**Background**

Owners of private pools spend an hour or more a week vacuuming by hand. We want a corded robotic pool cleaner for them: it is set in the water, cleans the floor and walls on its own, and is lifted out and emptied. It is a mid-priced product, so cost matters, but not above service life.

**Goals**

- Clean floors and climb walls to the waterline, over a width of at least 270 mm.
- Filter 15 m³/h, hold back grains of 0.2 mm and store at least 3.5 litres of debris, or 1 kg wet.
- Travel at 9 m/min or more.
- Follow a course that can be suited to the pool, so that the robot does not retrace one line.
- Empty without tools. The water must run out as the robot is lifted.
- Keep a small child's finger off moving blades from outside.

**Constraints**

- With any handle folded, at most 550 mm long, 520 mm wide and 250 mm high.
- At most 11 kg without the cable. Lifted full of water, it loads the hand with up to 200 N.
- Electrics sealed to IPX8 at 2.5 m. Chlorinated water, and strong sun at the poolside.
- Power comes from our poolside supply, 28 V and 150 W, which also carries the keys. Its 15 m floating cable is 8 mm across, with two cores of 1.25 mm².
- A damaged cable must be changeable without opening the dry space.
- 10,000 a year.
- We are a plastics moulder with hand assembly. Fitters use straight screwdrivers, and tool money is limited, so pieces that occur at both ends or sides should be the same piece.

**Design reasoning**

**What the water asks for**

Three cases size the robot. On a wall, water thrust must press it on while the drive lifts what weight remains. At 2.5 m, the dry space sees about 25 kPa. At the poolside, one hand lifts 200 N. In water the robot should weigh only a couple of newtons, or the thrust cannot hold it.

**Pump in the middle, a basket at each end**

The pump stands upright at the centre, draws from under the robot and throws the water out at the top. At 15 m³/h through the 65 mm outlet, the water leaves at 1.256 m/s or more, so the thrust is at least 1000 × 0.00417 × 1.256 = 5.2 N.

One large basket beside the pump is the obvious alternative. At the same length and depth it would be about 118 mm wide and would push the pump 59 mm off centre. With axles 310 mm apart, one roller would then take 69 % of the thrust and the other 31 %. Two baskets keep the thrust central, and both come from one tool.

Each basket holds about 2.0 litres: 268 × 59 × 98 mm above the knee, and some 0.45 litres below it. Its PP frame is moulded round four panels of 180 micron cloth. A silicone flap closes its inlet, and a sump lies below that. Ribs under the lids close on basket rims, centre strip and chassis, so the pump draws mainly through the floor inlets.

**One drive, steered by the float**

Two drive motors could steer actively. A gear motor is 41 + 56 = 97 mm long, though, and a second one would fill the bay where the 82 × 70 mm board sits. I use one motor and let the buoyant handle steer. Its near pivot slides in a slot with five detents 15.7 mm apart, which skews the float by up to 5.5° each way. The price is that the robot cannot choose its own turns.

The rollers carry the weight. Belts used as tracks would need about 30 teeth at each axle to reach the floor, and would run in the grit. As plain couplings, the T10 belts need 16 teeth and stay clear of it.

**From motor to roller**

The gear motor gives 3 N m at its current limit, and its belt is rated for 2.5 N m. An XL belt from 21 to 30 teeth raises the rated torque to 3.6 N m, or 74 N at the 48 mm roller radius. Weight in water needs only 2 to 2.5 N of that by estimate. The rest covers bending fins, wet bushes, cable drag and grit, none of which is measured yet.

At the limit, the belt pulls 3 / 0.01698 = 177 N, a fifth over its rating. The board must therefore stop a jammed drive, which has yet to be programmed and tested. The pulley overhangs its two 608 bearings, so the outer one carries 177 × 19.8 / 7 = 500 N plus belt preload, against a 608's static rating of about 1.3 kN. The bearing holder sits in the chassis wall, which takes this pull. A loose fork passes only torque to the motor.

Each roller end runs in a polyethylene bush. If the rear roller jams, the front bush on the drive side sees about 370 N on 20 × 14.7 mm, or 1.3 MPa. The bush is the piece meant to wear. Belts run on fixed centres without tensioners, so belt length and axle spacing must hold. Their tolerances and the preload are still to be worked out.

On the far side, the same shaft carries a magnet. A Hall sensor reads it through the housing wall and reports whether the rollers turn.

**Keeping the dry space dry**

Bolting both motors through the housing would add eight screw holes to seal. Instead, each motor is screwed to an aluminium seal holder inside, and only the holder's spigot passes through the wall. An O-ring seals it, a lip seal inside it runs on the shaft, a shim and circlip hold it, and a key takes the torque.

The pump motor takes 24 × 3.3 = 79 W and delivers 59 W. The remaining 20 W should leave largely through its holder into the stream. The gear motor adds about 19 W. Whether the windings stay below their protectors' 100 °C must be calculated before release.

The cover has 20 screws outside a gasket that is squeezed from 3.2 to 2.4 mm. Outside pressure pushes the cover shut.

**Pump and power budget**

At 0.05 bar, 15 m³/h is 21 W of water power, so the pump must reach about 35 % efficiency. The 63 mm impeller with 66 mm lead advances 3.1 m/s at 2,800 rpm, against 1.4 m/s of flow through its annulus. That leaves room for slip.

At their working currents the motors take 24 × (3.3 + 1.4) = 113 W. The cable has 0.42 Ω and loses about 8 W at 4.3 A. With a pump limit of 4.5 A, both motors at their current limits would take 146 W before cable loss, and the supply might cut out. The board therefore holds the pump to 3.9 A: 24 × (3.9 + 1.6) = 132 W, or about 143 W with cable loss. That leaves less torque for starting and for clogged meshes.

**Materials and tools at 10,000 a year**

This volume pays for injection moulds.

- Coloured outside pieces are ASA, for the sun. The chassis is ABS and the motor housing PC-ABS.
- The housing cover is glass-filled PP, and the impeller glass-filled PA6.
- Pulleys, brush blocks and pivots are acetal.
- Rollers are sawn PVC pipe with glued PVC caps and moulded EPDM sleeves.
- Seal holders and pulley shafts are turned, and meshes and the detent strip die-cut.

Most moulded walls are drafted, and several shut-off faces lean by 5°. Lids, baskets, end beams, guards and rollers serve both ends or sides after a half turn. Motors, belts, bearings, seals and connectors are bought.

**Floating level**

Sawn foam under the strip, 630 cm³ on the drive side and 158 cm³ on the cable side, offsets the off-centre gear motor. Every 10 mm of the 90 × 70 mm bar adds 0.6 N of lift, so the foam is cut to its final length after a prototype is weighed.

**Assembly and cable service**

1. The sealed unit is built on the bench and set in the chassis. Both bearing holders go in, and the one on the drive side centres it before its screws are tightened.
2. Rollers slide sideways onto their blocks. Each XL belt goes on together with its two pulleys.
3. Guards, end beams, shell and handle follow.
4. Impeller, guard and cable go in while the tub is still open to a straight driver.
5. Strip, lids and baskets close the top.

The cable runs through a gland and a clamp to a wet plug on a potted socket. The plug is 15 mm across and passes the 20.2 mm gland hole, so the dry box stays shut when the cable is changed. Motor leads stay inside the box and end in keyed plugs.

**Check against the brief**

- Cleaning width: met, 300 mm over the rollers, with finned sleeves on 300 − 28 = 272 mm against 270 mm, including six 1.5 mm slits between fins. The 28 mm centre rings do not touch the floor, so suction alone cleans that strip.
- Flow of 15 m³/h: to be tested, with clean and loaded meshes.
- 0.2 mm grains: the 180 micron cloth holds them. Leakage past the lids' ribs and air slits is to be tested.
- Debris: met, about 4.0 litres. The 1 kg wet load is to be tested.
- Speed: 55 rpm × 21/30 × 2π × 48 mm = 11.6 m/min at the drive's working speed. Under load, to be tested.
- Wall climbing: to be tested. With 5.2 N of thrust and 2.5 N of weight, it needs a friction coefficient of 0.48.
- Course to suit the pool: five handle positions are provided. Coverage is to be tested.
- Emptying without tools: met, by push buttons and lift-out baskets. Eight flaps drain the tub; drain time is to be tested.
- Child's finger: not yet shown from outside. The outlet gaps are 5.5 mm at most, and the smallest test finger (IEC 61032, probe 19) is 5.6 mm. Moulding tolerance can use up that 0.1 mm, so the outlet's rings need narrower gaps. Behind an open lid the supply should be off, but an owner will forget that. Twenty bars round the pump would stand over 8 mm apart, so it has thirty, with gaps of 5.1 mm at most. They raise the water's speed there from about 1.4 to 1.6 m/s, so the flow is to be tested with them.
- Size: met, 461 × 440 × 219 mm with the handle straight and folded. At full skew it stays under 490 × 470 mm.
- Mass: budgeted at 9.7 kg without cable; to be weighed.
- 200 N lift: to be tested. With 100 N on each side, the handle pivot bends at about 13 MPa. The bonded float is the doubtful piece; its seam and tenon seats need a strength sum first.
- IPX8 at 2.5 m: to be tested.
- Supply: met at the motors' working currents, about 121 W with cable loss. With both at their limits, 150 − 143 = 7 W is left for the board's own losses and the spread of both limits, so that draw is to be measured.
- Cable change: met.
- Chlorine and sun: to be tested. The hardened stainless bearings are the likeliest to pit; if they do, ceramic ones must replace them.
- Service life: not shown. Motor brushes, lip seals, bushes and belts need an endurance run.
- Cost: not costed.

design.py (build123d, millimetres) builds the pieces and their assembly, and ends with product, the parts list, where each made piece names the folder of its shop programs. Its other words: bodies: what moves as one, the first standing still; joins: how the copies of a body hold; joints: a tree, each at 0 in the pose drawn; after: joints that move first; holds_by: the pair that keeps a setting, or hand, or load; loose: taken away before the rest moves; couples: gears, screws, belts and cables; followers: pushed along until they touch; rolls: how it runs on the floor; springs: their two ends; cables: drawn only; order: each copy with the way it comes from, and how far; show: about six seconds of the product at work; comes_out: pulls right out; along: threaded on before the wire is fixed; bends: pressed aside as the other moves; yearly: how many are made in a year; spec: the ratings, loads, sizes and flows of such a product; turn: leaves its place by turning; aside: pushed off its place meanwhile; drives: what moves each axis; tools: tool points with their payload. Part 1 of 3:

FILE: design.py
"""Corded pool cleaning robot: two brush rollers on one drive, a propeller pump and two top baskets."""

import functools
import math

from build123d import *


# x is travel, with the open lid at -x; the drive is on the -y side. Pieces of the front or of the
# drive side are drawn there, and their twins are turned half round about z.
DRAFT, FINE_DRAFT, SHUT_OFF = 1, 0.6, 5  # shut-off: where one half of a mould closes on the other
GATE_ROOM = 0.7  # for the scar of a gate, which stands up to 0.5 proud
ROOT_R = 0.8  # at the root of a rib or boss; inside corners between walls take half the wall
PILOT = {2.9: 2.3, 3.5: 2.8, 4.2: 3.3, 4.8: 3.8}  # cored holes for thread-forming screws
CLEAR = {2.9: 3.3, 3: 3.4, 3.5: 3.9, 4: 4.3, 4.2: 4.6, 4.8: 5.2, 5: 5.4, 6: 6.4}  # clearance holes

# Axles and belts
AXLE_X, AXLE_Z = 155, 48
T10 = dict(pitch=10, teeth=78, width=16, back=1.08, land=0.92, tooth=(1.74, 2.65, 2.5))  # T10-780; tooth: half tip, half root, height
XL = dict(pitch=5.08, teeth=81, width=9.5, back=0.75, land=0.25, tooth=(0.69, 1.28, 1.27))  # 162 XL 037
T10_TEETH, XL_LARGE, XL_SMALL = 16, 30, 21  # ten teeth of the small pulley share the belt's pull, 177 N at the current limit
XL_CENTRES, SHAFT_RISE = 140.78, 10
SHAFT_X, SHAFT_Z = math.sqrt(XL_CENTRES**2 - SHAFT_RISE**2) - AXLE_X, AXLE_Z + SHAFT_RISE
XL_SLOPE = math.degrees(math.asin(SHAFT_RISE / XL_CENTRES))
XL_Y, T10_Y, RIM_DRAFT = 175.3, 190.7, 0.5

# Shell: rows are height, half length, half width, corner radius
RIM_Z, CROWN_R, SKIRT_Z, SHELL_WALL, RIM_R = 211, 570, 79, 4, 4.5
SHELL_ROWS = [(SKIRT_Z, 177, 196, 40), (125, 174, 192, 39), (170, 167.5, 185, 37), (215, 158, 176.5, 34)]
END_BOW, SIDE_BOW = 5, 2
FACET = ((176.7, 208), (192.5, 98))  # the flat of each side, over which the handle swings
MOUTH_X, MOUTH_Y, MOUTH_R, MOUTH_BOW = 157, 170, 25, 11
ARCH_Z, ARCH_Y, ARCH_R = 125, 153.5, 20
SLOT_TRAVEL, SLOT_H = 33, 15.5
STRIP_SCREW_Z, STRIP_SCREW_Y = 201, 172
SHELL_SCREW_X, SHELL_SCREW_Z = 110, 188
SHELL_NUT_Y, M3_NUT = 170.6, (5.5, 2.4)
SHELL_SIDE_RIBS, SHELL_END_RIBS = (35, 50, 65, 80, 95), (45, 65, 85, 105, 125)  # each way from the middle
CABLE_Z, CABLE_D, NOTCH_W = 124, 8, 30  # the cable leaves on the far side

# Chassis: the end wall's outside, from the floor up
FLOOR_Z, TUB_WALL, TUB_Y, TUB_DRAFT, TUB_DROP = 14, 4, 168.7, 0.8, 2
TUB_END = [(103, FLOOR_Z), (104.5, 60), (114, 78), (123.8, 89.4), (124.1, 109), (128, 115), (129.2, RIM_Z)]  # the waist meets the basket's rail
EAR_R, EAR_IN, EAR_OUT, EAR_TOP, JOURNAL_D = 28, 154.5, 168.5, 118, 20
BUSH_D, BUSH_Y, BUSH_FLANGE, BUSH_KEY, BUSH_PLAY, BUSH_GRIP = 24, (154.1, 167.2, 168.8), 30, (3, 13.4), 0.27, 0.06  # y: thrust face, flange, end
NICHE_W, NICHE_Y, NICHE_Z, HOLDER_SCREW = 28, 160, 90, 23.5  # recess for the bearing holder
DUCT_Y, DUCT_X = 82, 76.5  # inlet under each basket
GUIDE_X, GUIDE_RAMP, FOOT_PLAY = 67, 58, 0.6  # ramps that lead a basket to its seat
LEDGE_RIBS, TUB_END_RIBS, TUB_SIDE_RIBS = (40, 110), (0, 75, 140), (96, 112)  # each way from the middle
DRAINS = [(57, 40), (60, 122)]  # x and height of the pegs of the drain flaps
DRAIN_W, DRAIN_H, GRILLE_PITCH, PEG_D, PEG_PITCH, FLAP_T = 48, 26, 14, 3.5, 17, 1.5
POST_X, POST_Y, POST_Z = 93, 182, 52
SCREW_SEAT = 3  # plastic under the head of a screw
BEAM_SCREW_Y, BEAM_SCREW_Z, BEAM_RIBS, BEAM_VENT_Y = 62, 151, (40, 95, 120), 80

# Lids, centre strip and latches
HINGE_X, HINGE_Z, LID_OPEN = 18, 205, 96
LID_RISE, LID_WALL, LID_GAP, LID_EDGE_R = 8, 3.4, 0.7, 4.4
LID_RIB_X, LID_RIB_Y, LID_RIB_T, LID_RIB_PITCH, LID_PLAY = 128.5, 162, 1.7, 4, 0.2  # suction takes up the play under its ribs
LID_VENTS = {0: 2.4, 152: 1.2}  # y and width of the slits that let the air out
PIN_D, PIN_L, PIN_Y, LUG_R, LUG_T = 4, 32, 137, 5, 3.2
E_CLIP, E_CLIP_AT = (3.2, 7, 0.6), 32.5  # DIN 6799 3.2, and its distance from the pin's head
TRIM_BAR, TRIM_BLOCK, TRIM_PAD = (90, 70), (-115, 100), (82, 25)  # the foam's section; y and height of each piece
STRIP_X, STRIP_Z, STRIP_WALL, STRIP_TAB_Y, TROUGH_X, TROUGH_Z = 43, 201, 3, 152, 33, 193
OUTLET_D, OUTLET_Z, OUTLET_VANES, OUTLET_RINGS, LID_CUT_D = 65, 211, 8, (18.5, 26), 90
TAB_X, TAB_W, CATCH_W, CATCH_Z, CATCH_T = 154.6, 32, 40, 183.5, 2
BUTTON_W, BUTTON_H, BUTTON_R, BUTTON_Z, BUTTON_TRAVEL, BUTTON_BACK = 36, 34, 11, 162, 4, 150.6
BUTTON_STOP, STOP_ROOT = 3, 1.5  # ribs that rest on the shell's inside: thickness and reach; depth in the cup's wall
LIFTER_X, LIFTER_D, LIFTER_Z, LIFTER_TRAVEL = 137, 12, 191, 4
BEAM_Y, BEAM_LOW, BEAM_TOP, BEAM_X, BEAM_WALL, BEAM_WELL = 143, 127, 170, 159, 3, 144.4
STEM_Z, STEM_D, STEM_END, SPRING_SEAT, TOWER_LOW, TOWER_TOP = 154, 7.75, 137.3, 152.4, 162.5, 181  # guides of button and lifter on the end beam
BUTTON_SPRING = dict(wire=0.7, outer=11, active_coils=5, free_length=22, fitted_length=14)
LIFTER_SPRING = dict(wire=0.6, outer=7, active_coils=11, free_length=36, fitted_length=25.4)

# Baskets: rows are depth, outer side, inner side, half length; below the knee only the outer side turns in, down to a sump
BASKET_X, BASKET_Z, BASKET_WALL, MESH_T, MESH_CORNER = 86, 197, 2.8, 0.2, 1
BASKET_RIM, BASKET_R, RAIL_Z, WINDOW_Y, WINDOW_TOP = (76, 284, 2.5), 9, -86, 127, -15
BASKET_ROWS = [(0, -34, 32, 137.5), (-98, -32, 30.8, 136.2), (-134, 5), (-154, 8)]
BASKET_LIFT, BASKET_TILT, BASKET_SWING, BASKET_PIVOT = 105, 20, (3, -1.1, 0), -120
INLET_Y, INLET_TOP, INLET_LOW, INLET_PEG_Z, INLET_PEGS, INLET_FLAP_T = 74, -109, -126, -104, (-63, -21, 21, 63), 3

# Handle
PIVOT_Z, PIVOT_D, HANDLE_DROOP, HANDLE_SKEW, HANDLE_PLAY = 175, 12, 12.5, 5.5, 0.05
ARM_Y, ARM_T, ARM_L, ARM_ROOT, ARM_TIP, ARM_WALL, ARM_CROWN, ARM_PEAK = 194, 26, 243, 22.3, 20, 3, 2600, 25
NECK_L, NUT_SEAT, ARM_COVER_T, COVER_SCREWS, COVER_SEAT = 9, 9.5, 3, (60, 168), 3.4
ARM_RIBS, COLLAR_T, NUT_WALL, M5_NUT = (32, 90, 120, 148, 190), 3, 2.4, (8, 4.7, 6.2)
PIVOT_PLAY, CUP_R, CUP_L, DETENT_PITCH, DETENT_RISE, DETENT_T = 0.7, 10.5, 7, 15.7, 1.8, 10
SLOT_ROOM, SLOT_WALL, SLOT_CORNER, SLOT_SCREWS = (47.3, -17.4, 11.5, 10.6), 2, 1.5, [(-18, -24), (18, -24)]  # half length, floor, top, depth
FLOAT_LIP, BOND_LINE, BULKHEAD_Y = 2.5, 0.1, 152
FLOAT_Y, FLOAT_WALL, TENON_U, TENON, TENON_L = 179, 3.2, 219, (28, 20), 27
FLOAT_END, FLOAT_GRIP, FLOAT_WAIST = (177.8, 248, 25), (230, 264, 16), (55, 110)  # inner radius, outer radius, half thickness

# Brushes and guards
BRUSH_L, BRUSH_R, TUBE_D, TUBE_WALL, SLEEVE_WALL, SLEEVE_BORE = 300, 48, 63, 4.7, 2.9, 61.6
FIN_ROWS, FIN_PIECES, PINS_IN_ROW, RING_D, RING_W = 18, 4, 9, 76, 28
TUBE_Y, CAP_Y, CAP_FLAT, TONGUE, TONGUE_R, BLOCK_D, BLOCK_Y, HEX_AF = 141.4, 144, 30, (52, 18), 1, 54, 150.6, 13
PULLEY_Y = (169.2, 180.5, 182.3, 199.3)  # XL rim, flange, T10 rim
GUARD_R, GUARD_IN, GUARD_OUT, GUARD_WALL, HOOD_X, HOOD_Y, HOOD_DRAFT = 30.5, 197, 210, 3, 128, 191, 10

# Sealed unit
BOX_X, BOX_Z, BOX_WALL, BOX_DECK = 42.4, 27, 4, 46
FLANGE_X, FLANGE_Y, COVER_T = 56, 153, 4.4
BOX_SCREWS = [(sx * 51.5, y) for sx in (-1, 1) for y in range(-126, 127, 36)] + [(x, sy * 149) for sy in (-1, 1) for x in (-20, 20)]
FEET_ROWS, COVER_RIBS, COVER_RIB = (-108, 0, 108), (18, 54, 90, 126), (3, 3.8)
BOX_FEET = [(sx * 64, y) for sx in (-1, 1) for y in FEET_ROWS]
GASKET, GASKET_W, GASKET_H, GROOVE_W, GROOVE_H = (41.4, 139.6, 6.5), 3.2, 3.2, 4.6, 2.4
DRIVE_Y, DRIVE_D, DRIVE_GEAR, DRIVE_CAN, DRIVE_PCD, DRIVE_SHAFT = 130.5, 42, 41, 56, 35, 17.5
PUMP_Z, PUMP_D, PUMP_L, PUMP_PCD, PUMP_SHAFT = 122, 56, 88, 47, 37.7
SHAFT_D, SHAFT_FLAT, TANG, HOLDER_T, SEAL_W, PILOT_D, PILOT_H = 8, 7, (6, 7), 5, 7, 25, 2
# Seal holders: flange and spigot across, length, the O-ring's lead-in on spigot and recess, and at the circlip's groove, lip seal and its shoulder, O-ring and its recess, shim (DIN 988), circlip (DIN 471), notch
DRIVE_HOLDER = dict(flange=46, spigot=20, length=21, lead=1.8, ramp=0.5, seal=16, shoulder=3.1, ring=(20, 2.65), recess=(24.1, 4.6), shim=(28, 0.5), clip=(19, 1.3, 1.2), notch=18)
PUMP_HOLDER = dict(flange=58, spigot=32, length=21, lead=2.5, ramp=1, seal=19, shoulder=13.5, ring=(31.5, 3.55), recess=(37.4, 6), shim=(45, 1), clip=(30.3, 1.6, 1.5), notch=25)
SPIGOT_PLAY, SEAL_BACK, RECESS_Z, NOTCH_D, SINK = 0.06, 12, 7.9, 4, (4.5, 9)  # the O-ring's recess begins RECESS_Z above the motor's face
RING_LEAD, RING_LEAD_R = 18, 0.5  # angle of the O-rings' lead-ins, and the radius of their edges (ISO 3601-2)
SOCKET_AT, SOCKET_ROOF, TOWER_Y, BAY_ROOF, CLIP_AT, CLIP_Z = (25, -68), 88, 37, 83, (14, 108), 100
CLIP_PITCH, CLIP_T, CLIP_BORE, SOCKET_NUT, SOCKET_THREAD, PLUG_TOP = 18, 4, 7, (22, 5), 10, 46
GLAND_D, GLAND_THREAD, GLAND_L, GLAND_NUT = 20, 12, 50, (26, 6)
BOARD, BOARD_CORNER, BOARD_Y, BOARD_Z, BOARD_T = (70, 82), 2, 92, 62, 1.6
BOARD_HOLES = [(sx * 30, sy * 36) for sx in (-1, 1) for sy in (-1, 1)]
PLUG_X, PLUG_PEG_Y, PLUG_PEG_D = {"supply": 17, "pump": 0, "drive": -17}, -35.8, 3  # the drive's Micro-Fit 3.0 socket has a peg
IMPELLER_D, IMPELLER_Z, HUB_D, HUB_H, HUB_SEAT, BLADES, BLADE_LEAD, BLADE_ARC = 63, 152, 15, 20, 10.5, 3, 66, 88
SHROUD_Z, SHROUD_H, SHROUD_WALL, SHROUD_BARS, SHROUD_POSTS = 148, 41.5, 2.6, 30, [(sx * 29.5, sy * 29.5) for sx in (-1, 1) for sy in (-1, 1)]
BEARING, BEARING_STOCK, BORE_CLIP = (8, 22, 7), 0.8, (23, 1.1, 1)  # 608; its seat is moulded this much under size, and bored; DIN 472 22
HOLDER_D, HOLDER_Y, SEAT_Y = 27, (146, 166.8, 168.8), 152  # bearing holder: nose, plate, end; the bearings' shoulder
FORK_D, FORK_L, FORK_W, COLLAR_D, COLLAR_L, PULLEY_SEAT, EDGE = 15, 10.5, 6.1, 11, 0.5, 29, 0.5  # pulley shaft
CROSS_PIN, CROSS_PIN_AT, CIRCLIP, CIRCLIP_AT = (3, 16, 0.6), 19.7, (7.6, 0.9, 0.8), 26.6  # ISO 8752 3 x 16; DIN 471 8: groove, its width, ring
MAGNET = (12, 6, 6)

CUT, KEEP = Mode.SUBTRACT, Mode.INTERSECT
SIDES = (-1, 1)


# Outlines and features. An outline is drawn in (y, z), (x, z) or (x, y), for the axis "x", "y" or "z".

def poly(points, r=0):
    """A polygon; a point's third number is its own corner radius."""
    corners, edges, ends = [Vector(*p[:2]) for p in points], [], []
    for k, (point, corner) in enumerate(zip(points, corners)):
        radius = point[2] if len(point) > 2 else r
        a, b = (corners[k - 1] - corner).normalized(), (corners[(k + 1) % len(corners)] - corner).normalized()
        half = math.acos(max(-1, min(a.dot(b), 1))) / 2
        reach = radius / math.tan(half)
        ends.append((corner + a * reach, corner + b * reach))
        if radius:
            edges.append(Edge.make_three_point_arc(ends[k][0], corner + (a + b).normalized() * (radius / math.sin(half) - radius), ends[k][1]))
    edges += [Edge.make_line(ends[k - 1][1], ends[k][0]) for k in range(len(ends))]
    face = Face(Wire(edges))
    return face if face.normal_at().Z > 0 else -face


def rect(u0, u1, v0, v1, r=0):
    return poly([(u0, v0), (u1, v0), (u1, v1), (u0, v1)], r)


def disc(u, v, d):
    return Face(Wire.make_circle(d / 2, Plane((u, v, 0))))


def oblong(u, v, length, width, angle=0):
    with BuildSketch() as outline:
        with Locations((u, v)):
            SlotOverall(length, width, rotation=angle)
    return outline.face()


def hexagon(across_flats, angle=0):
    with BuildSketch() as outline:
        RegularPolygon(across_flats / 2, 6, major_radius=False, rotation=angle)
    return outline.face()


def flatted(d, flat):
    """A D: a circle with one flat toward +u."""
    return (disc(0, 0, d) & rect(-d, flat - d / 2, -d, d)).face()


def tombstone(u, v, r, foot, lean=DRAFT):
    """Round about (u, v), with flanks that spread to the level foot."""
    way, t = math.copysign(1, v - foot), math.radians(lean)
    du, dv = r * math.cos(t), way * r * math.sin(t)
    spread = du + abs(v + dv - foot) * math.tan(t)
    with BuildSketch() as outline:
        with BuildLine():
            Polyline((u - du, v + dv), (u - spread, foot), (u + spread, foot), (u + du, v + dv))
            ThreePointArc((u + du, v + dv), (u, v + way * r), (u - du, v + dv))
        make_face()
    return outline.face()


def prism(axis, outline, start, end, draft=0):
    """The outline drawn from start to end along the axis; draft narrows it on the way."""
    plane, way = {"x": (Plane.YZ, 1), "y": (Plane.XZ, -1), "z": (Plane.XY, 1)}[axis]
    run = Vector(0, 0, (end - start) * way)
    solid = Solid.extrude(outline, run)
    if draft:
        walls = [f for f in solid.faces() if abs(f.normal_at().Z) < 0.5]
        solid = solid.draft(walls, Plane((0, 0, 0), z_dir=run), draft)
    return solid.moved(plane.offset(start * way).location)


def pad(axis, outline, start, end, draft=FINE_DRAFT):
    add(prism(axis, outline, start, end, draft))


def pocket(axis, outline, start, end, draft=FINE_DRAFT):
    add(prism(axis, outline, start, end, draft), mode=CUT)


def pins(axis, places, d, start, end, draft=0):
    return [prism(axis, disc(*p, d), start, end, draft) for p in places]


def bosses(axis, places, d, start, end, draft=FINE_DRAFT):
    add(pins(axis, places, d, start, end, draft))


def holes(axis, places, d, start, end, draft=0):
    add(pins(axis, places, d, start, end, draft), mode=CUT)


def pilots(axis, places, screw, mouth, end):
    """Tapered pins for the holes of thread-forming screws."""
    return pins(axis, places, PILOT[screw] + 0.1, mouth, end, FINE_DRAFT)


def screw_holes(axis, places, screw, mouth, end):
    add(pilots(axis, places, screw, mouth, end), mode=CUT)


def turned(points, r=0):
    """A profile in (radius, z), revolved about z."""
    return Solid.revolve(poly(points, r).moved(Plane.XZ.location), 360, Axis.Z)


def lead_in(d, mouth, way=-1):
    """The cone that chamfers a hole about z, which runs that way from its mouth."""
    r = d / 2 + EDGE
    return turned([(0, mouth - way), (r + 1, mouth - way), (r - 2, mouth + 2 * way), (0, mouth + 2 * way)])


def sharp_edges(solid, inside=True, among=None):
    """The edges at which a solid's faces meet in a sharp inside corner, or else in an outside one."""
    meeting, sharp = {}, []
    for face in solid.faces():
        for edge in face.edges():
            meeting.setdefault(edge, []).append((face, edge))
    for (first, edge), (second, _) in [pair for edge, pair in meeting.items() if len(pair) == 2 and (among is None or edge in among)]:
        middle = edge.position_at(0.5)
        a, b = first.normal_at(middle), second.normal_at(middle)
        if a.dot(b) < 0.8 and (a.cross(edge.tangent_at(0.5)).dot(b) > 0) == inside:
            sharp.append(edge)
    return ShapeList(sharp)


def round_last(piece, r=ROOT_R, below=math.inf):
    """Rounds the inside corners that the piece's last feature has made, up to that height."""
    fillet([e for e in sharp_edges(piece.part, among=set(piece.edges(Select.LAST))) if e.center().Z < below], r)


def around(shapes, count, first=0):
    return [s.rotate(Axis.Z, first + 360 * k / count) for k in range(count) for s in shapes]


def twins(*shapes):
    return around(shapes, 2)


def both_sides(*shapes):
    return [*shapes, *[s.mirror(Plane.XZ) for s in shapes]]


def each_way(places):
    return sorted({s * p for p in places for s in SIDES})


def slope(degrees):
    return math.tan(math.radians(degrees))


def along(a, b, v):
    """The u at level v on the line from a to b, both (u, v)."""
    return a[0] + (b[0] - a[0]) * (v - a[1]) / (b[1] - a[1])


def crown(rise=0):
    """The arc of the top, as a drum across the robot."""
    return prism("y", disc(0, RIM_Z - CROWN_R, 2 * (CROWN_R + rise)), -300, 300)


def pillow(half_x, half_y, corner, end_bow=END_BOW, side_bow=0):
    """The plan of shell and lids: bowed ends and sides with round corners."""
    x, y = half_x - end_bow, half_y - side_bow
    with BuildSketch() as outline:
        with BuildLine():
            for s in SIDES:
                ThreePointArc((s * x, -s * y), (s * half_x, 0), (s * x, s * y))
                if side_bow:
                    ThreePointArc((s * x, s * y), (0, s * half_y), (-s * x, s * y))
                else:
                    Line((s * x, s * y), (-s * x, s * y))
        make_face()
        fillet(outline.vertices(), corner)
    return outline.face()


# Shell, lids and centre strip

@functools.cache
def shell_form(inset=0):
    """The shell as a solid, taken in by inset."""
    with BuildPart() as form:
        loft([pillow(x - inset, y - inset, r - inset, END_BOW, SIDE_BOW).moved(Pos(0, 0, z)) for z, x, y, r in SHELL_ROWS])
        add(crown(-inset), mode=KEEP)
        flat = [(along(*FACET, z) - inset, z) for z in (SKIRT_Z - 5, RIM_Z + 5)]
        add(prism("x", poly(flat + [(-y, z) for y, z in flat[::-1]]), -200, 200), mode=KEEP)
        if inset < SHELL_WALL - 0.1:
            fillet(form.faces().filter_by(GeomType.CYLINDER).sort_by(Axis.Z)[-1].edges(), RIM_R - inset)
    return form.solid()


def brush_arch():
    foot = [(ARCH_Y + 20, SKIRT_Z - 10), (ARCH_Y + 20, SKIRT_Z), (ARCH_Y, SKIRT_Z, 7), (ARCH_Y - 2.5, ARCH_Z, ARCH_R)]
    return prism("x", poly(foot + [(-p[0], *p[1:]) for p in foot[::-1]]), -250, 250)


def cable_notch():
    return prism("y", tombstone(-SHAFT_X, CABLE_Z, NOTCH_W / 2, SKIRT_Z - 5, SHUT_OFF), MOUTH_Y, 250)


def button_outline(gap=0):
    return rect(-BUTTON_W / 2 - gap, BUTTON_W / 2 + gap, BUTTON_Z - BUTTON_H / 2 - gap, BUTTON_Z + BUTTON_H / 2 + gap, BUTTON_R + gap)


def shell_windows():
    """The openings in the shell's walls, by the way that each looks out."""
    well = prism("y", disc(0, STRIP_SCREW_Z, 7.4), -STRIP_SCREW_Y, -250, -FINE_DRAFT) + prism("y", disc(0, STRIP_SCREW_Z, CLEAR[3.5]), 2 - MOUTH_Y, -STRIP_SCREW_Y - 1)
    slot = prism("y", oblong(0, PIVOT_Z, 2 * SLOT_TRAVEL + SLOT_H + 1.5, SLOT_H), -MOUTH_Y, -250, -FINE_DRAFT)
    eye = prism("y", disc(0, PIVOT_Z, SLOT_H + 0.5), MOUTH_Y, 250, -FINE_DRAFT)  # the far pivot doesn't slide
    button = prism("x", button_outline(0.4), -MOUTH_X, -250, -FINE_DRAFT)
    return {"-Y": [well, slot], "+Y": [well.rotate(Axis.Z, 180), eye], "-X": [button], "+X": [button.rotate(Axis.Z, 180)]}


def nut_trap(x, foot):
    half, z = M3_NUT[0] / 2 + 0.05, SHELL_SCREW_Z
    nib = [(half + 0.08, foot), (half + 0.04, z - 4), (half - 0.3, z - 2.4), (half - 0.3, z - 1.8), (half, z - 1.6)]
    nut = poly([(x + u, v) for u, v in mirrored([*nib, (half, z + half * slope(30)), (1.2, z + (2 * half - 1.2) * slope(30)), (1.1, z + 7.5)])])
    return [prism("y", nut, SHELL_NUT_Y, SHELL_NUT_Y + M3_NUT[1] + 0.2), prism("y", tombstone(x, z, CLEAR[3] / 2, foot), TUB_Y - 2, TUB_Y + 6.5)]


def make_shell():
    screws, foot = [s * SHELL_SCREW_X for s in SIDES], SHELL_SCREW_Z - 5
    with BuildPart() as fittings:  # screw pads and stiffening ribs
        for x in screws:
            add(both_sides(prism("z", rect(x - 4.6, x + 4.6, TUB_Y - 0.2, 190), 205, foot, FINE_DRAFT)))
        add(both_sides(prism("y", tombstone(0, STRIP_SCREW_Z, 5, RIM_Z + 1), MOUTH_Y, 190)))
        for x in each_way(SHELL_SIDE_RIBS):
            add(both_sides(prism("z", rect(x - 1.1, x + 1.1, 181, 195), 160, 110, FINE_DRAFT)))
        for y in each_way(SHELL_END_RIBS):
            add(twins(prism("z", rect(163, 180, y - 1.1, y + 1.1), 180, ARCH_Z + 3, FINE_DRAFT)))
        add(shell_form(SHELL_WALL / 2), mode=KEEP)
    with BuildPart() as shell:
        add(shell_form())
        add(shell_form(SHELL_WALL), mode=CUT)
        pocket("z", pillow(MOUTH_X, MOUTH_Y, MOUTH_R, MOUTH_BOW), PIVOT_Z, RIM_Z + 5, 0)
        add(fittings.part)
        add([brush_arch(), cable_notch()], mode=CUT)
        for windows in shell_windows().values():
            add(windows, mode=CUT)
        add(both_sides(*[room for x in screws for room in nut_trap(x, foot - 1)]), mode=CUT)
    return shell.part


ROLL_R = CROWN_R + LID_RISE - math.hypot(HINGE_X, HINGE_Z - RIM_Z + CROWN_R)  # the lid's edge is rolled about its hinge
ROLL_END = HINGE_Z + ROLL_R * math.sin(math.radians(LID_OPEN) - math.asin((HINGE_Z - TROUGH_Z - 0.03) / ROLL_R))  # it stops the open lid on the strip
LID_EDGE = LID_PLAY - TUB_DROP  # its skirt comes down to the chassis


def lid_form(inset=0):
    """The shut front lid as a solid, down to well below its skirt."""
    r, top = ROLL_R - inset, CROWN_R + LID_RISE - inset
    on_arc = lambda x: (x, RIM_Z - CROWN_R + math.sqrt(top**2 - x**2))
    with BuildSketch() as side:
        with BuildLine():
            ThreePointArc(on_arc(-170), on_arc(-90), on_arc(-HINGE_X - 0.3))
            RadiusArc(on_arc(-HINGE_X - 0.3), (r - HINGE_X, HINGE_Z), r)
            Polyline((r - HINGE_X, HINGE_Z), (r - HINGE_X, 175), (-170, 175), on_arc(-170))
        make_face()
    with BuildPart() as form:
        gap = LID_GAP + inset
        pad("z", pillow(MOUTH_X - gap + 0.2, MOUTH_Y - gap + 0.4, MOUTH_R - gap, MOUTH_BOW), 175, 225, DRAFT)
        add(crown(LID_RISE - inset), mode=KEEP)
        fillet(form.faces().sort_by(Axis.Z)[-1].edges(), LID_EDGE_R - inset)
        add(prism("y", side.face(), -200, 200), mode=KEEP)
    return form.solid()


def frame(x0, x1, y, start, t):
    """A rib round a rectangle, of thickness t at its tip, that grows up into the lid."""
    return prism("z", rect(x0, x1, -y, y, 3), start, 222, -FINE_DRAFT) - prism("z", rect(x0 + t, x1 - t, t - y, y - t, 1.5), start, 222, FINE_DRAFT)


def lug(x, y, foot, width=LUG_T):
    """A hinge lug about the pin, with its foot at that level."""
    return prism("y", tombstone(x, HINGE_Z, LUG_R, foot), y - 1, y + width + 1) & prism("z", rect(-40, 40, y - 0.15, y + width + 0.15), foot, 2 * HINGE_Z - foot, FINE_DRAFT)


def lid_pin_holes(s):
    return pins("y", [(-HINGE_X, HINGE_Z)], PIN_D + 0.25, s * (PIN_Y - PIN_L / 2 - 1), s * (PIN_Y + PIN_L / 2 + 1))


def lid_hook():
    low = CATCH_Z - 3.8
    tab = [(0, 200), (0.3, low), (1.5, low), (3.6, CATCH_Z - 1), (3.9, 200)]
    return prism("y", poly([(u - TAB_X, z) for u, z in tab]), -TAB_W, TAB_W) & prism("z", rect(-170, -140, -TAB_W / 2, TAB_W / 2), 200, 175, DRAFT)


def hook_groove():
    """The catch of the button snaps in here"""
    return prism("x", rect(-TAB_W / 2 - 1, TAB_W / 2 + 1, CATCH_Z - 0.4, CATCH_Z + CATCH_T + 0.4), 1.9 - TAB_X, 7 - TAB_X)


def lid_wing(x, t):
    """It carries the rib on the basket's rim out to the skirt, over the strip's ledge and the chassis wall, and so shuts the suction chamber"""
    rim, wall = BASKET_RIM[1] / 2, TUB_Y - TUB_WALL - 0.5
    sill = RIM_Z - CROWN_R + math.sqrt((CROWN_R + LID_EDGE)**2 - x**2)
    foot = [(rim - 5, BASKET_Z + LID_PLAY), (rim + 0.9, BASKET_Z + LID_PLAY), (rim + 1, LEDGE_Z + LID_PLAY), (wall - 0.2, LEDGE_Z + LID_PLAY), (wall, sill), (MOUTH_Y, sill)]
    return prism("x", poly([*foot, (MOUTH_Y, 222), (rim - 5.3, 222)]), x - 5, x + 5) & prism("z", rect(x - t, x, 0, 200), BASKET_Z + LID_PLAY, 222, -FINE_DRAFT).fuse(prism("z", rect(x - t, x, 0, 200), BASKET_Z + LID_PLAY, LEDGE_Z))


def make_lid():
    w, l, _ = BASKET_RIM
    inner, thin = w / 2 - 4 - BASKET_X, 1.5
    with BuildPart() as ribs:
        add(frame(-LID_RIB_X, 20, LID_RIB_Y, 190, LID_RIB_T) - prism("z", rect(-HINGE_X, 30, -200, 200), 180, 230, FINE_DRAFT))
        add(both_sides(prism("z", rect(-LID_RIB_X, LID_RIB_T - LID_RIB_X, LID_RIB_Y - 4, MOUTH_Y), 190, 222, -FINE_DRAFT)))  # it closes on the chassis' end wall
        pad("z", rect(-LID_RIB_X - LID_RIB_PITCH, LID_RIB_T - LID_RIB_X - LID_RIB_PITCH, -MOUTH_Y, MOUTH_Y), 190, 222, -FINE_DRAFT)
        add(crown(LID_EDGE), mode=CUT)
        add(frame(2.5 - BASKET_X - w / 2, inner, l / 2 - 1, BASKET_Z + LID_PLAY, thin))  # closes on the basket's rim
        add(both_sides(lid_wing(inner, thin)))
        for y in each_way(LID_VENTS):
            pocket("z", rect(inner - 4, inner + 2, y - LID_VENTS[abs(y)] / 2, y + LID_VENTS[abs(y)] / 2), 215, STRIP_LOW, -FINE_DRAFT)
        bosses("z", [(-LIFTER_X, 0)], 7, LIFTER_Z - 1 - LIFTER_TRAVEL, 205, -DRAFT)
        gussets = prism("x", poly(mirrored([(3.2, 193), (8, 200), (8, 205)])), -150, -120) & prism("z", rect(-LIFTER_X - 0.7, 0.7 - LIFTER_X, -9, 9), 193, 205, -DRAFT)
        add(gussets)
        holes("z", [(-LIFTER_X, 0)], 3.2, LIFTER_Z - 1 - LIFTER_TRAVEL, 198, FINE_DRAFT)
        add([lid_hook(), *both_sides(*[lug(-HINGE_X, y, 222) for y in (PIN_Y - PIN_L / 2, PIN_Y + PIN_L / 2 - LUG_T)])])
        add(lid_form(LID_WALL / 2), mode=KEEP)
    with BuildPart() as lid:
        add(lid_form())
        add(lid_form(LID_WALL), mode=CUT)
        add(crown(LID_EDGE), mode=CUT)
        pocket("y", rect(6 - HINGE_X, 0, 200, ROLL_END), -200, 200, 0)
        add(ribs.part)
        holes("z", [(0, 0)], LID_CUT_D, 225, 200, DRAFT)  # room for the outlet
        add([*lid_pin_holes(-1), *lid_pin_holes(1), hook_groove()], mode=CUT)
    return lid.part


STRIP_LOW, STRIP_Y = TROUGH_Z - STRIP_WALL, TUB_Y - TUB_WALL - 0.5
LEDGE_X, LEDGE_Z = BASKET_X - BASKET_RIM[0] / 2 + 1.4, BASKET_Z - BASKET_RIM[2]


def strip_section(level):
    """The top (level 0) or the underside (1) of the centre strip's right half: trough, shoulder, a ramp that steers the basket's rim, and the ledge that carries it."""
    w, rim, wall = level * STRIP_WALL, BASKET_X - BASKET_RIM[0] / 2, BASKET_X - BASKET_ROWS[0][2]
    return [(TROUGH_X - 0.3 + w, TROUGH_Z - w), (TROUGH_X + w, STRIP_Z - w), (STRIP_X - 0.55 * w, STRIP_Z - w), (rim - 0.7 - 0.55 * w, LEDGE_Z - w), (wall - 0.6, LEDGE_Z - w)]


def mirrored(points):
    return points + [(-p[0], *p[1:]) for p in points[::-1]]


def strip_bores(s):
    return pins("y", [(x * HINGE_X, HINGE_Z) for x in SIDES], PIN_D + 0.3, s * (PIN_Y - PIN_L / 2), s * (PIN_Y + PIN_L / 2)) + pilots("y", [(0, STRIP_SCREW_Z)], 3.5, s * (MOUTH_Y + 1), s * (MOUTH_Y - 13))


def post_cores(grow=0):
    return both_sides(prism("z", rect(-1.4 - grow, 1.4 + grow, MOUTH_Y - 12.5 - grow, MOUTH_Y - 2.8 + grow, 1), STRIP_LOW, STRIP_SCREW_Z - 4 + grow, DRAFT))


def make_strip():
    with BuildPart() as strip:
        top, underside = ([(*p, STRIP_WALL / 2 * (k in hollow)) for k, p in enumerate(strip_section(level))] for level, hollow in enumerate(((0, 3), (1, 2))))
        section = mirrored(top[::-1]) + mirrored(underside[::-1])[::-1]
        pad("y", poly(section), -200, 200, 0)
        add(prism("z", rect(-70, 70, -STRIP_Y, STRIP_Y), STRIP_LOW, STRIP_Z, DRAFT), mode=KEEP)
        add(twins(prism("z", rect(LEDGE_X, 70, -BASKET_ROWS[0][3] - 1, BASKET_ROWS[0][3] + 1), STRIP_LOW, STRIP_Z, -DRAFT)), mode=CUT)  # room to draw a basket out aslant
        pad("z", rect(-17.5, 17.5, 0.3 - MOUTH_Y, MOUTH_Y - 0.3), STRIP_LOW, TROUGH_Z, 0)  # tongues that lie in the chassis' notches
        tab = poly([(STRIP_X - 1, STRIP_Z), (STRIP_X + 4, LEDGE_Z - 1), (STRIP_X + 6.6, LEDGE_Z - 1), (STRIP_X + 6.4, STRIP_Z)])
        add(twins(*both_sides(prism("y", tab, STRIP_TAB_Y - 2, STRIP_TAB_Y + 2) & prism("z", rect(0, 60, STRIP_TAB_Y - 1.4, STRIP_TAB_Y + 1.4), LEDGE_Z - 1, STRIP_Z, DRAFT))))
        pad("z", rect(-1.7, 1.7, 10 - MOUTH_Y, MOUTH_Y - 10), TROUGH_Z, OUTLET_Z - 1)  # spine between the lids
        round_last(strip, STRIP_WALL / 2)
        post = prism("y", tombstone(0, STRIP_SCREW_Z, 3.5, TROUGH_Z), MOUTH_Y - 16, MOUTH_Y) & prism("z", rect(-10, 10, MOUTH_Y - 15, MOUTH_Y - 0.3), TROUGH_Z, 210, FINE_DRAFT)
        add(both_sides(post))
        add(post_cores(), mode=CUT)
        half = PIN_L / 2 - LUG_T - 0.4
        add(both_sides(*[lug(s * HINGE_X, PIN_Y - half, TROUGH_Z, 2 * half) for s in SIDES]))
        round_last(strip)
        add(both_sides(*[prism("z", rect(s * HINGE_X - 2.7, s * HINGE_X + 2.7, PIN_Y - half + 2.5, PIN_Y + half - 2.5, 1), STRIP_LOW, HINGE_Z - LUG_R, DRAFT) for s in SIDES]), mode=CUT)
        neck = [(OUTLET_D / 2 + 3, STRIP_LOW), (OUTLET_D / 2 + 2.7, OUTLET_Z)]
        add(turned([(0, STRIP_LOW), *neck, (0, OUTLET_Z)]))
        foot = turned([(0, STRIP_LOW), (STRIP_X, STRIP_LOW), (STRIP_X, TROUGH_Z), (along(*neck, TROUGH_Z), TROUGH_Z, STRIP_WALL / 2), neck[1], (0, OUTLET_Z)])
        add(foot & prism("z", rect(-TROUGH_X - 1, TROUGH_X + 1, -STRIP_X, STRIP_X), STRIP_LOW, STRIP_Z))
        holes("z", [(0, 0)], OUTLET_D, OUTLET_Z + 1, STRIP_LOW - 1, -FINE_DRAFT)
        vane = prism("z", rect(10.5, OUTLET_D / 2 + 1.2, -0.9, 0.9), OUTLET_Z, OUTLET_Z - 8, DRAFT)
        add(around([vane], OUTLET_VANES))
        for r in OUTLET_RINGS:  # they leave gaps of 5.5, too narrow for a child's finger
            add(turned([(r - 1, OUTLET_Z), (r + 1, OUTLET_Z), (r + 0.9, OUTLET_Z - 6), (r - 0.9, OUTLET_Z - 6)]))
        add(turned([(0, OUTLET_Z), (12.2, OUTLET_Z), (12, OUTLET_Z - 8), (10, OUTLET_Z - 8), (9.8, OUTLET_Z - 2.4, 1.2), (0, OUTLET_Z - 2.4)]))
        add(strip_bores(-1) + strip_bores(1), mode=CUT)
    return strip.part


def make_trim(height):
    """Closed-cell foam that hangs under the strip. Block and pad leave 2 N of weight in water, so that it climbs, and balance the drive motor, so that it climbs straight"""
    w, l = TRIM_BAR
    with BuildPart() as foam:
        pad("z", rect(-w / 2, w / 2, -l / 2, l / 2), 0, -height, 0)
    return foam.part


def make_trim_block():
    return make_trim(TRIM_BLOCK[1])


def make_trim_pad():
    return make_trim(TRIM_PAD[1])


def guard_form(inset=0):
    """The side guard as a solid, lying on z = 0 with its face up."""
    r, h = GUARD_R - inset, GUARD_OUT - GUARD_IN - inset
    rim = [(r + 0.1, HOOD_Y - GUARD_IN), (r - 0.2, h - 3.6 + inset / 4, 7 - inset), (13, h, 20), (0, h)]
    with BuildPart() as form:
        pad("x", poly(mirrored(rim[:-1])), -AXLE_X, AXLE_X, 0)
        end = Solid.revolve(poly([(0, HOOD_Y - GUARD_IN), *rim]).moved(Plane.YZ.location), -180, Axis.Z)
        add(twins(end.moved(Pos(AXLE_X, 0))))
    return form.solid()


def guard_relief():
    """Only the hood over the belts reaches in under the shell; +y is up."""
    return prism("z", rect(-200, 200, -40, 40), 0, -20) - prism("z", rect(-HOOD_X, HOOD_X, GUARD_R - 5, 45), 0, -20, HOOD_DRAFT)


def make_guard():
    wells, floor = [(s * POST_X, POST_Z - AXLE_Z) for s in SIDES], POST_Y - GUARD_IN
    with BuildPart() as guard:
        add(guard_form())
        add([guard_form(GUARD_WALL), guard_relief()], mode=CUT)
        bosses("z", wells, 12.6, floor, GUARD_OUT - GUARD_IN - 1, -FINE_DRAFT)
        for x, y in wells:  # gussets
            pad("z", rect(x - 14, x + 14, y - 1, y + 1), GUARD_OUT - GUARD_IN - 1, 0)
        for s in SIDES:  # they keep the T10 belt on its pulleys
            pad("z", rect(-HOOD_X, HOOD_X, s * (GUARD_R - 6.8), s * (GUARD_R - 5)), 8, T10_Y + T10["width"] / 2 + 0.9 - GUARD_IN)
        holes("z", wells, 8.3, floor + SCREW_SEAT, 15, -FINE_DRAFT)
        holes("z", wells, CLEAR[4.2], floor, 0)
    return guard.part


# Handle: x runs from the pivot along the arm

def arm_crown(drop=0):
    return prism("y", disc(ARM_PEAK, ARM_T - ARM_CROWN, 2 * (ARM_CROWN - drop)), -40, 40)


def arm_form(inset=0):
    """The arm as a solid on its inner face: round at the pivot inside, fuller outside."""
    def outline(less, root_r, tip_r, z):
        a, b, tip = ARM_ROOT - less - inset, ARM_TIP - less - inset, ARM_L - less - inset
        with BuildSketch() as plan:
            with BuildLine():
                Line((-a, a), (-a, -a))
                ThreePointArc((-a, -a), (tip / 2, -a - 0.6), (tip, -b))
                Line((tip, -b), (tip, b))
                ThreePointArc((tip, b), (tip / 2, a + 0.6), (-a, a))
            make_face()
            fillet(plan.vertices().group_by(Axis.X)[0], root_r - inset)
            fillet(plan.vertices().group_by(Axis.X)[-1], tip_r - inset)
        return plan.face().moved(Pos(0, 0, z))
    with BuildPart() as form:
        loft([outline(1, 20.5, 18.3, 0), outline(0, 13, 18.3, ARM_T + 1)], ruled=True)
        if inset:
            split(bisect_by=Plane.XY.offset(inset))
    return form.solid()


def make_arm():
    screws, tenon = [(u, 0) for u in COVER_SCREWS], oblong(TENON_U, 0, *TENON)
    with BuildPart() as arm:
        add(arm_form())
        add(arm_crown(), mode=KEEP)
        fillet(arm.faces().sort_by(Axis.Z)[-1].edges(), 1.6)
        fillet(arm.faces().sort_by(Axis.Z)[0].edges(), 2)
        add(arm_form(ARM_WALL), mode=CUT)
        bosses("z", [(0, 0)], PIVOT_D + 7, 0, -NECK_L)  # neck for the pivot
        pad("z", tenon, 0, -TENON_L)
        pocket("z", oblong(TENON_U, 0, TENON[0] - 5, TENON[1] - 5), ARM_WALL, ARM_WALL - TENON_L)
        fillet(sharp_edges(arm.part), ARM_WALL / 2)
        holes("z", [(0, 0)], PIVOT_D - 0.1, -NECK_L, 0, FINE_DRAFT)
        round_last(arm, EDGE)
        for u in ARM_RIBS:  # cross ribs
            pad("z", rect(u - 0.9, u + 0.9, -ARM_TIP, ARM_TIP), ARM_WALL, 14)
        bosses("z", screws, 12, ARM_WALL, 6)
        round_last(arm)
        holes("z", screws, 7.2, 0, COVER_SEAT, DRAFT)
        holes("z", screws, CLEAR[3.5], 0, 6)
        holes("z", [(0, 0)], CLEAR[6], 0, ARM_WALL)
        holes("z", [(TENON_U, 0)], CLEAR[5], -TENON_L, 0)
    return arm.part


def make_arm_cover():
    screws = [(u, 0) for u in COVER_SCREWS]
    with BuildPart() as cover:
        add(arm_form(ARM_WALL + 0.25))
        add(arm_crown(ARM_COVER_T), mode=CUT)
        pocket("z", rect(-ARM_ROOT, ARM_WALL + GATE_ROOM - ARM_ROOT, -ARM_ROOT, ARM_ROOT), ARM_T - ARM_COVER_T - 1, ARM_T + 1, -DRAFT)  # a flat keeps the gate's scar off the arm
        bosses("z", [(0, 0)], 15.5, NUT_SEAT - 2.6, ARM_T, -FINE_DRAFT)
        bosses("z", [(0, 0)], 11.5, ARM_WALL, NUT_SEAT, -FINE_DRAFT)
        bosses("z", screws, 7, 6, ARM_T, -FINE_DRAFT)
        add(arm_crown(), mode=KEEP)
        fillet(sharp_edges(cover.part), ROOT_R)
        pocket("z", hexagon(10.2, 30), NUT_SEAT, ARM_T + 1, -FINE_DRAFT)  # ISO 7040 M6 nut
        holes("z", [(0, 0)], CLEAR[6] + 0.2, 0, NUT_SEAT, FINE_DRAFT)
        for u, v in screws:  # each is cored up to the wall
            screw_holes("z", [(u, v)], 3.5, 6, ARM_T - ARM_COVER_T - (u - ARM_PEAK)**2 / (2 * ARM_CROWN))
    return cover.part


@functools.cache
def float_form(inset=0):
    """Half of the float as a solid on its seam: a slim arched grip between two air boxes."""
    def section(y):
        t = min(max((abs(y) - FLOAT_WAIST[0]) / (FLOAT_WAIST[1] - FLOAT_WAIST[0]), 0), 1)
        t, arch = t * t * (3 - 2 * t), (y / FLOAT_Y) ** 2
        inner, half = (FLOAT_GRIP[k] + (FLOAT_END[k] - FLOAT_GRIP[k]) * t for k in (0, 2))
        inner, outer, half = inner - 16 * arch * (1 - t) + inset, FLOAT_GRIP[1] + (FLOAT_END[1] - FLOAT_GRIP[1]) * arch - inset, half - inset
        return poly([(inner, 0), (outer, 0), (outer - half / 8, half, 11 - inset), (inner + half / 8, half, 11 - inset)]).moved(Plane.XZ.offset(-y).location)
    with BuildPart() as form:
        loft([section((FLOAT_Y + 1) * k / 12) for k in range(-12, 13)])
        end = FLOAT_Y - inset
        add(prism("x", poly(mirrored([(end, 0), (end - 30 * slope(2), 30)])), 100, 300), mode=KEEP)
        ends = form.faces().sort_by(Axis.Y)
        fillet([e for f in (ends[0], ends[-1]) for e in f.edges() if e.center().Z > 0.5], 5 - inset)
    return form.solid()


def float_cradles():
    """Half seats for the arm's tenon and its screw."""
    seat = FLOAT_Y - (TENON_L - (ARM_Y - FLOAT_Y))
    return both_sides(prism("y", oblong(TENON_U, 0, TENON[0], TENON[1]), seat, FLOAT_Y + 1), prism("y", disc(TENON_U, 0, CLEAR[5]), seat - 4, seat + 1))


def float_lap(inset, start, end, side):
    """The inner part of the seam, along both walls and across the bulkhead, on one side of the middle."""
    seam = lambda t: prism("z", -float_form(t).faces().sort_by(Axis.Z)[0], start, end)
    outer, room = seam(inset), FLOAT_WALL - 0.05 if side > 0 else FLOAT_WALL + 0.4
    bulkhead = prism("z", rect(170, 270, side * (BULKHEAD_Y + FLOAT_WALL - room), side * (BULKHEAD_Y + FLOAT_WALL / 2 + 1 - inset)), start, end)
    return (outer - (seam(room) - bulkhead)) & prism("z", rect(170, 270, 0, side * (FLOAT_Y - 7)), -5, 5)


def make_float_half():
    """The halves are bonded with methacrylate: each lip lies in the other's rebate, and the seam's faces meet, so that the tenon's seat keeps its size"""
    seat = ARM_Y - TENON_L
    with BuildPart() as ribs:  # walls of the nut's pocket and bulkheads of the air chamber
        for y0, y1 in ((seat - NUT_WALL, seat), (BULKHEAD_Y, BULKHEAD_Y + 2), (118, 120)):
            add(both_sides(prism("z", rect(170, 270, y0, y1), 0, 25, -FINE_DRAFT)))
        add(float_form(FLOAT_WALL / 2), mode=KEEP)
    with BuildPart() as webs:  # they hold the nut by its flats
        for u in (TENON_U - 5.1, TENON_U + 5.1):
            add(both_sides(prism("z", rect(u - 0.9, u + 0.9, BULKHEAD_Y + 1, seat - 1), 0, 25, -FINE_DRAFT)))
        add(both_sides(prism("z", rect(TENON_U - 0.7, TENON_U + 0.7, BULKHEAD_Y + 1, seat - 1), 4.8, 25, -FINE_DRAFT)))
        add(float_form(FLOAT_WALL / 2), mode=KEEP)
    with BuildPart() as half:
        add(float_form())
        add(float_form(FLOAT_WALL), mode=CUT)
        add(ribs.part)
        round_last(half, 1.2)
        add(webs.part)
        add(float_lap(FLOAT_WALL / 2 + BOND_LINE, -FLOAT_LIP, 0.5, 1))
        add(float_lap(FLOAT_WALL / 2, -1, FLOAT_LIP + 0.2, -1), mode=CUT)
        add(float_cradles(), mode=CUT)
    return half.part


PIVOT_IN = TUB_Y - (RIM_Z - PIVOT_Z) * slope(TUB_DRAFT) - TUB_WALL - 0.5  # its collar lies inside the chassis wall

def make_pivot():
    """z = 0 is the face of its collar, whose cup rests in the detents. It bears in the chassis wall"""
    r, length = PIVOT_D / 2, ARM_Y - PIVOT_IN
    cup = [(CUP_R - 2.7, -COLLAR_T), (CUP_R - 2.6, -CUP_L), (CUP_R - 0.5, -CUP_L), (CUP_R - 0.07, 0.5 - CUP_L), (CUP_R, -0.7)]
    with BuildPart() as pivot:
        add(turned([(CLEAR[6] / 2 + 0.25, -COLLAR_T), *cup, (r, 0), (r - 0.26, length - 0.6), (r - 0.7, length), (CLEAR[6] / 2 - 0.1, length)]))
    return pivot.part


def make_slot_cover():
    """It boxes in the handle's slot from inside, so that the pump draws no water there; z = 0 lies on the chassis wall"""
    x, floor, top, depth = SLOT_ROOM
    wall = SLOT_WALL + 0.1
    with BuildPart() as cover:
        pad("z", rect(-x - wall, x + wall, floor - wall, top + wall, wall + SLOT_CORNER), 0, depth + SLOT_WALL)
        fillet(cover.edges().group_by(Axis.Z)[-1], 1.5 * SLOT_WALL)
        for u, v in SLOT_SCREWS:
            pad("z", tombstone(u, v, 4.5, floor - 1), 0, SCREW_SEAT - 0.4, 0)
        pocket("z", rect(-x, x, floor, top, SLOT_CORNER), depth, 0, -FINE_DRAFT)
        round_last(cover, SLOT_WALL / 2)
        holes("z", SLOT_SCREWS, CLEAR[3.5], 0, SCREW_SEAT)
    return cover.part


def detent_outline():
    """Five hollows for the pivot's cup, between two posts that stand in the slot cover."""
    x, floor, top, _ = SLOT_ROOM
    r = CUP_R + 0.1
    apex, crest = -r / math.cos(math.radians(30)), DETENT_RISE - r
    half, post = (crest - apex) / slope(30), 2 * DETENT_PITCH + r + 0.3
    hollows = [p for k in range(-2, 3) for p in ((k * DETENT_PITCH - half, crest, 0.5), (k * DETENT_PITCH, apex, r), (k * DETENT_PITCH + half, crest, 0.5))]
    right = [(post, crest, 1), (post, top, 1), (x, top, SLOT_CORNER), (x, floor, SLOT_CORNER)]
    return (hollows + mirrored(right))[::-1]


def make_detent_strip():
    """The pivot squeezes over its crests at about 15 N, and so keeps the skew that a hand has set"""
    with BuildPart() as strip:
        pad("z", poly(detent_outline()), 0, DETENT_T, 0)
    return strip.part


# Baskets: the origin is the middle of the rim's top, and the inlet looks toward -x

KNEES, BASKET_FLOOR = [row[0] for row in BASKET_ROWS[1:-1]], BASKET_ROWS[-1][0]


def inset_line(points, t):
    """An open line moved by t to its left."""
    ways = [(Vector(*b) - Vector(*a)).normalized() for a, b in zip(points, points[1:])]
    left = [Vector(-w.Y, w.X) for w in ways]
    shifts = [left[0], *[(a + b) / (1 + a.dot(b)) for a, b in zip(left, left[1:])], left[-1]]
    return [(p[0] + t * s.X, p[1] + t * s.Y) for p, s in zip(points, shifts)]


def outer_side(inset=0):
    return inset_line([(row[1], row[0]) for row in BASKET_ROWS], inset)


def basket_form(inset=0):
    floor = BASKET_FLOOR + inset
    side = [(basket_wall(1, 0, inset), 0), *outer_side(inset)[1:-1], (basket_wall(1, floor, inset), floor)] + [(basket_wall(2, z) - inset, z) for z in (floor, 0)]
    with BuildPart() as form:
        pad("y", poly(side), -200, 200, 0)
        add(prism("x", poly(mirrored([(basket_wall(3, z) - inset, z) for z in (1, -160)])), -50, 50), mode=KEEP)
        fillet([e for e in form.edges() if abs(e.tangent_at().Z) > 0.5], BASKET_R - inset)
    return form.solid()


def basket_wall(column, z, inset=0):
    """Where the outer side (column 1), the inner side (2) or the end (3) lies at depth z."""
    line = outer_side(inset) if column == 1 else [(row[column], row[0]) for row in BASKET_ROWS[:2]]
    k = sum(z < level for _, level in line[1:-1])
    return along(*line[k:k + 2], z)


def end_window(top, low, margin):
    knees = [p for p in outer_side(margin) if low < p[1] < top]
    return [(basket_wall(1, top, margin), top), *knees, (basket_wall(1, low, margin), low)] + [(basket_wall(2, z) - margin, z) for z in (low, top)]


def basket_windows():
    """The openings of the frame, by the way that each looks out; the meshes close all but the inlet."""
    pitch = (2 * WINDOW_Y - 2) / 4
    columns = [(5 - WINDOW_Y + pitch * k, pitch * (k + 1) - WINDOW_Y - 3) for k in range(4)]
    inner = [prism("x", rect(y0, y1, low, top, 1.5), 24, 80) for y0, y1 in columns for top, low in ((WINDOW_TOP, RAIL_Z), (RAIL_Z - 8, -143))]
    outer = [prism("x", rect(s * 4.5, s * (WINDOW_Y - 4.5), RAIL_Z, WINDOW_TOP, 1.5), -24, -80) for s in SIDES]
    outer.append(prism("x", rect(-INLET_Y, INLET_Y, INLET_LOW, INLET_TOP, 4), 12, -80))
    outer += pins("x", [(y, INLET_PEG_Z) for y in INLET_PEGS], PEG_D + 0.1, -15, -80)
    ends = [prism("y", poly(end_window(top, low, BASKET_R + 3.2), 1.5), 130, 200) for top, low in ((WINDOW_TOP + 3, RAIL_Z), (RAIL_Z - 8, -122))]
    return {"+X": inner, "-X": outer, "+Y": ends, "-Y": [w.mirror(Plane.XZ) for w in ends]}


MESHES = {kind: [(-WINDOW_Y + 0.5, WINDOW_TOP + 3), (WINDOW_Y - 0.5, WINDOW_TOP + 3), (WINDOW_Y - 0.5, low), (-WINDOW_Y + 0.5, low)] for kind, low in (("inner", -146), ("outer", RAIL_Z - 3))}
MESHES["end"] = end_window(WINDOW_TOP + 6, -125, BASKET_R + 0.8)


def mesh_places(kind):
    """Each mesh lies flush in the inside of its wall."""
    (top, *a), (low, *b) = BASKET_ROWS[:2]
    k = ("outer", "inner", "end").index(kind)
    lean = math.degrees(math.atan((abs(a[k]) - abs(b[k])) / (top - low)))
    out = -basket_wall(1, 0, BASKET_WALL) if kind == "outer" else a[k] - BASKET_WALL
    upright = Pos(0, -out, 0) * Rot(90 + lean, 0, 0)
    if kind == "end":
        return [upright, Pos(0, out, 0) * Rot(90 - lean, 0, 0) * Pos(0, 0, -MESH_T)]
    return [Rot(0, 0, 90 if kind == "inner" else -90) * upright]


def make_mesh(kind):
    with BuildPart() as mesh:
        pad("z", poly(MESHES[kind], MESH_CORNER), 0, MESH_T, 0)
    return mesh.part


def make_inner_mesh():
    return make_mesh("inner")


def make_outer_mesh():
    return make_mesh("outer")


def make_end_mesh():
    return make_mesh("end")


def basket_meshes():
    return [make_mesh(kind).solid().moved(place) for kind in MESHES for place in mesh_places(kind)]


def make_basket():
    w, l, t = BASKET_RIM
    levels = [RAIL_Z - 3, *KNEES, BASKET_FLOOR + 7]
    proud = [(basket_wall(1, z) - 1.4, z) for z in levels] + [(basket_wall(1, z) + 1, z) for z in levels[::-1]]
    with BuildPart() as basket:
        add(basket_form())
        pad("z", rect(-w / 2, w / 2, -l / 2, l / 2, 2), -t, 0, 0)
        pad("x", rect(-WINDOW_Y, WINDOW_Y, RAIL_Z - 5, RAIL_Z - 2), proud[0][0] + 2.5, proud[0][0] - 0.1, 0)  # rail and cheeks that close the inlet duct
        add(both_sides(prism("y", poly(proud), DUCT_Y - 3.5, DUCT_Y - 1)))
        add(basket_form(BASKET_WALL), mode=CUT)
        for windows in basket_windows().values():
            add(windows, mode=CUT)
        add(basket_meshes(), mode=CUT)
    return basket.part


def peg(grip):
    """A pull-through peg from z = 0 up, with its barb behind a wall of grip."""
    return turned([(0, -0.5), (PEG_D / 2, -0.5), (PEG_D / 2, grip), (PEG_D / 2 + 0.7, grip), (PEG_D / 2 + 0.7, grip + 0.5), (1.1, grip + 3), (0, grip + 3)])


def make_inlet_flap():
    """It lies inside the basket's sloping wall, above the sump. The stream bends its thin top, and its plate swings 16 clear of the far wall"""
    face = lambda z, t=0: (basket_wall(1, z, BASKET_WALL + t), z)
    top, knee, low = INLET_PEG_Z + 4, INLET_TOP - 1, INLET_LOW - 2
    inside = [(low + 2, INLET_FLAP_T), (knee, INLET_FLAP_T), (knee + 0.5, FLAP_T), (top, FLAP_T)]
    root = face(INLET_PEG_Z, FLAP_T / 2)[0]
    with BuildPart() as flap:
        pad("y", poly([face(top), face(low), *[face(z, t) for z, t in inside]]), -INLET_Y - 5, INLET_Y + 5, 0)
        for y in INLET_PEGS:
            add(peg(root - basket_wall(1, INLET_PEG_Z + PEG_D / 2 + 0.6)).moved(Pos(root, y, INLET_PEG_Z) * Rot(0, -90, 0)))
    return flap.part


def make_drain_flap():
    """It hangs outside the chassis wall; suction shuts it, and the water of the lifted robot opens it"""
    with BuildPart() as flap:
        pad("z", rect(-DRAIN_W / 2, DRAIN_W / 2, 4 - DRAIN_H, 4, 3), 0, -FLAP_T, 0)
        add([peg(TUB_WALL).moved(Pos(k * PEG_PITCH, 0)) for k in (-1, 0, 1)])
    return flap.part


# Brush rollers: z runs outward along the axle, from the middle of the robot

def make_sleeve():
    r, z0, z1 = TUBE_D / 2 + SLEEVE_WALL, RING_W / 2, BRUSH_L / 2
    step = (z1 - z0 + 1.5) / FIN_PIECES
    blade = poly([(r - 0.6, -1.2), (BRUSH_R, -0.7), (BRUSH_R, 0.7), (r - 0.6, 1.2)])
    fins = [prism("z", blade, z0 + k * step, z0 + (k + 1) * step - 1.5) for k in range(FIN_PIECES)]
    bristles = pins("x", [(0, z0 + (k + 0.4) * (z1 - z0 - 5) / PINS_IN_ROW) for k in range(PINS_IN_ROW)], 2.5, r - 0.6, BRUSH_R - 2)
    with BuildPart() as sleeve:
        add(turned([(SLEEVE_BORE / 2, z0), (r, z0), (r, z1), (SLEEVE_BORE / 2, z1)]))
        add(around(fins, FIN_ROWS, 90) + around(bristles, FIN_ROWS, 90 + 180 / FIN_ROWS))
        pocket("z", rect(-60, 60, -TONGUE[1] / 2 - 0.5, TONGUE[1] / 2 + 0.5), CAP_Y - 0.3, z1, 0)  # the block's tongue slides in here
    return sleeve.part


def make_centre_ring():
    r, bore, half = RING_D / 2, TUBE_D / 2 + 0.1, RING_W / 2
    wall = [(r, 0), (r - 0.3, half, 0.8), (r - 2.8, half), (r - 2.5, 1.2), (bore, 1.2)]
    with BuildPart() as ring:
        add(turned(wall + [(p[0], -p[1], *p[2:]) for p in wall[:0:-1]]))
    return ring.part


def make_brush_tube():
    """PVC pressure pipe 63 x 4.7"""
    with BuildPart() as tube:
        bosses("z", [(0, 0)], TUBE_D, -TUBE_Y, TUBE_Y, 0)
        holes("z", [(0, 0)], TUBE_D - 2 * TUBE_WALL, -TUBE_Y, TUBE_Y)
    return tube.part


def make_roller_cap():
    """Glued into the pipe; its slot takes the brush block's tongue"""
    r, bore, floor, face, half = TUBE_D / 2, TUBE_D / 2 - TUBE_WALL - 0.12, TUBE_Y, BLOCK_Y - 0.3, TONGUE[1] / 2 + 0.15
    relief = [(bore + 3, floor), (bore, floor + 1.2, 1)]  # it rounds the spigot's root clear of the pipe's edge, and takes up spare glue
    with BuildPart() as cap:
        add(turned([(0, face), (r - 0.15, face), (r, floor), *relief, (bore - 0.14, floor - 13), (bore - 0.7, floor - 14), (bore - 2.3, floor - 14), (bore - 2.6, floor, 1.3), (0, floor)]))
        pocket("x", poly(mirrored([(half, CAP_Y, TONGUE_R), (half + 10 * slope(DRAFT), CAP_Y + 10)])), -TUBE_D, TUBE_D, 0)
        for s in SIDES:
            pocket("z", (disc(0, 0, TUBE_D - 5) & rect(-r, r, s * (half + 2.5), s * r)).face(), face, CAP_Y)
            round_last(cap, 1.2)
        pocket("z", rect(CAP_FLAT, r + 1, -r, r), floor, face, -DRAFT)  # a flat keeps the gate's scar off the sleeve
        bosses("z", [(0, 0)], 10, floor, floor - 11)
        round_last(cap, 1.3)
        screw_holes("z", [(0, 0)], 4.8, CAP_Y, floor - 11)
        holes("z", [(0, s * 17.5) for s in SIDES], 8, floor, CAP_Y)  # the pipe floods and drains
    return cap.part
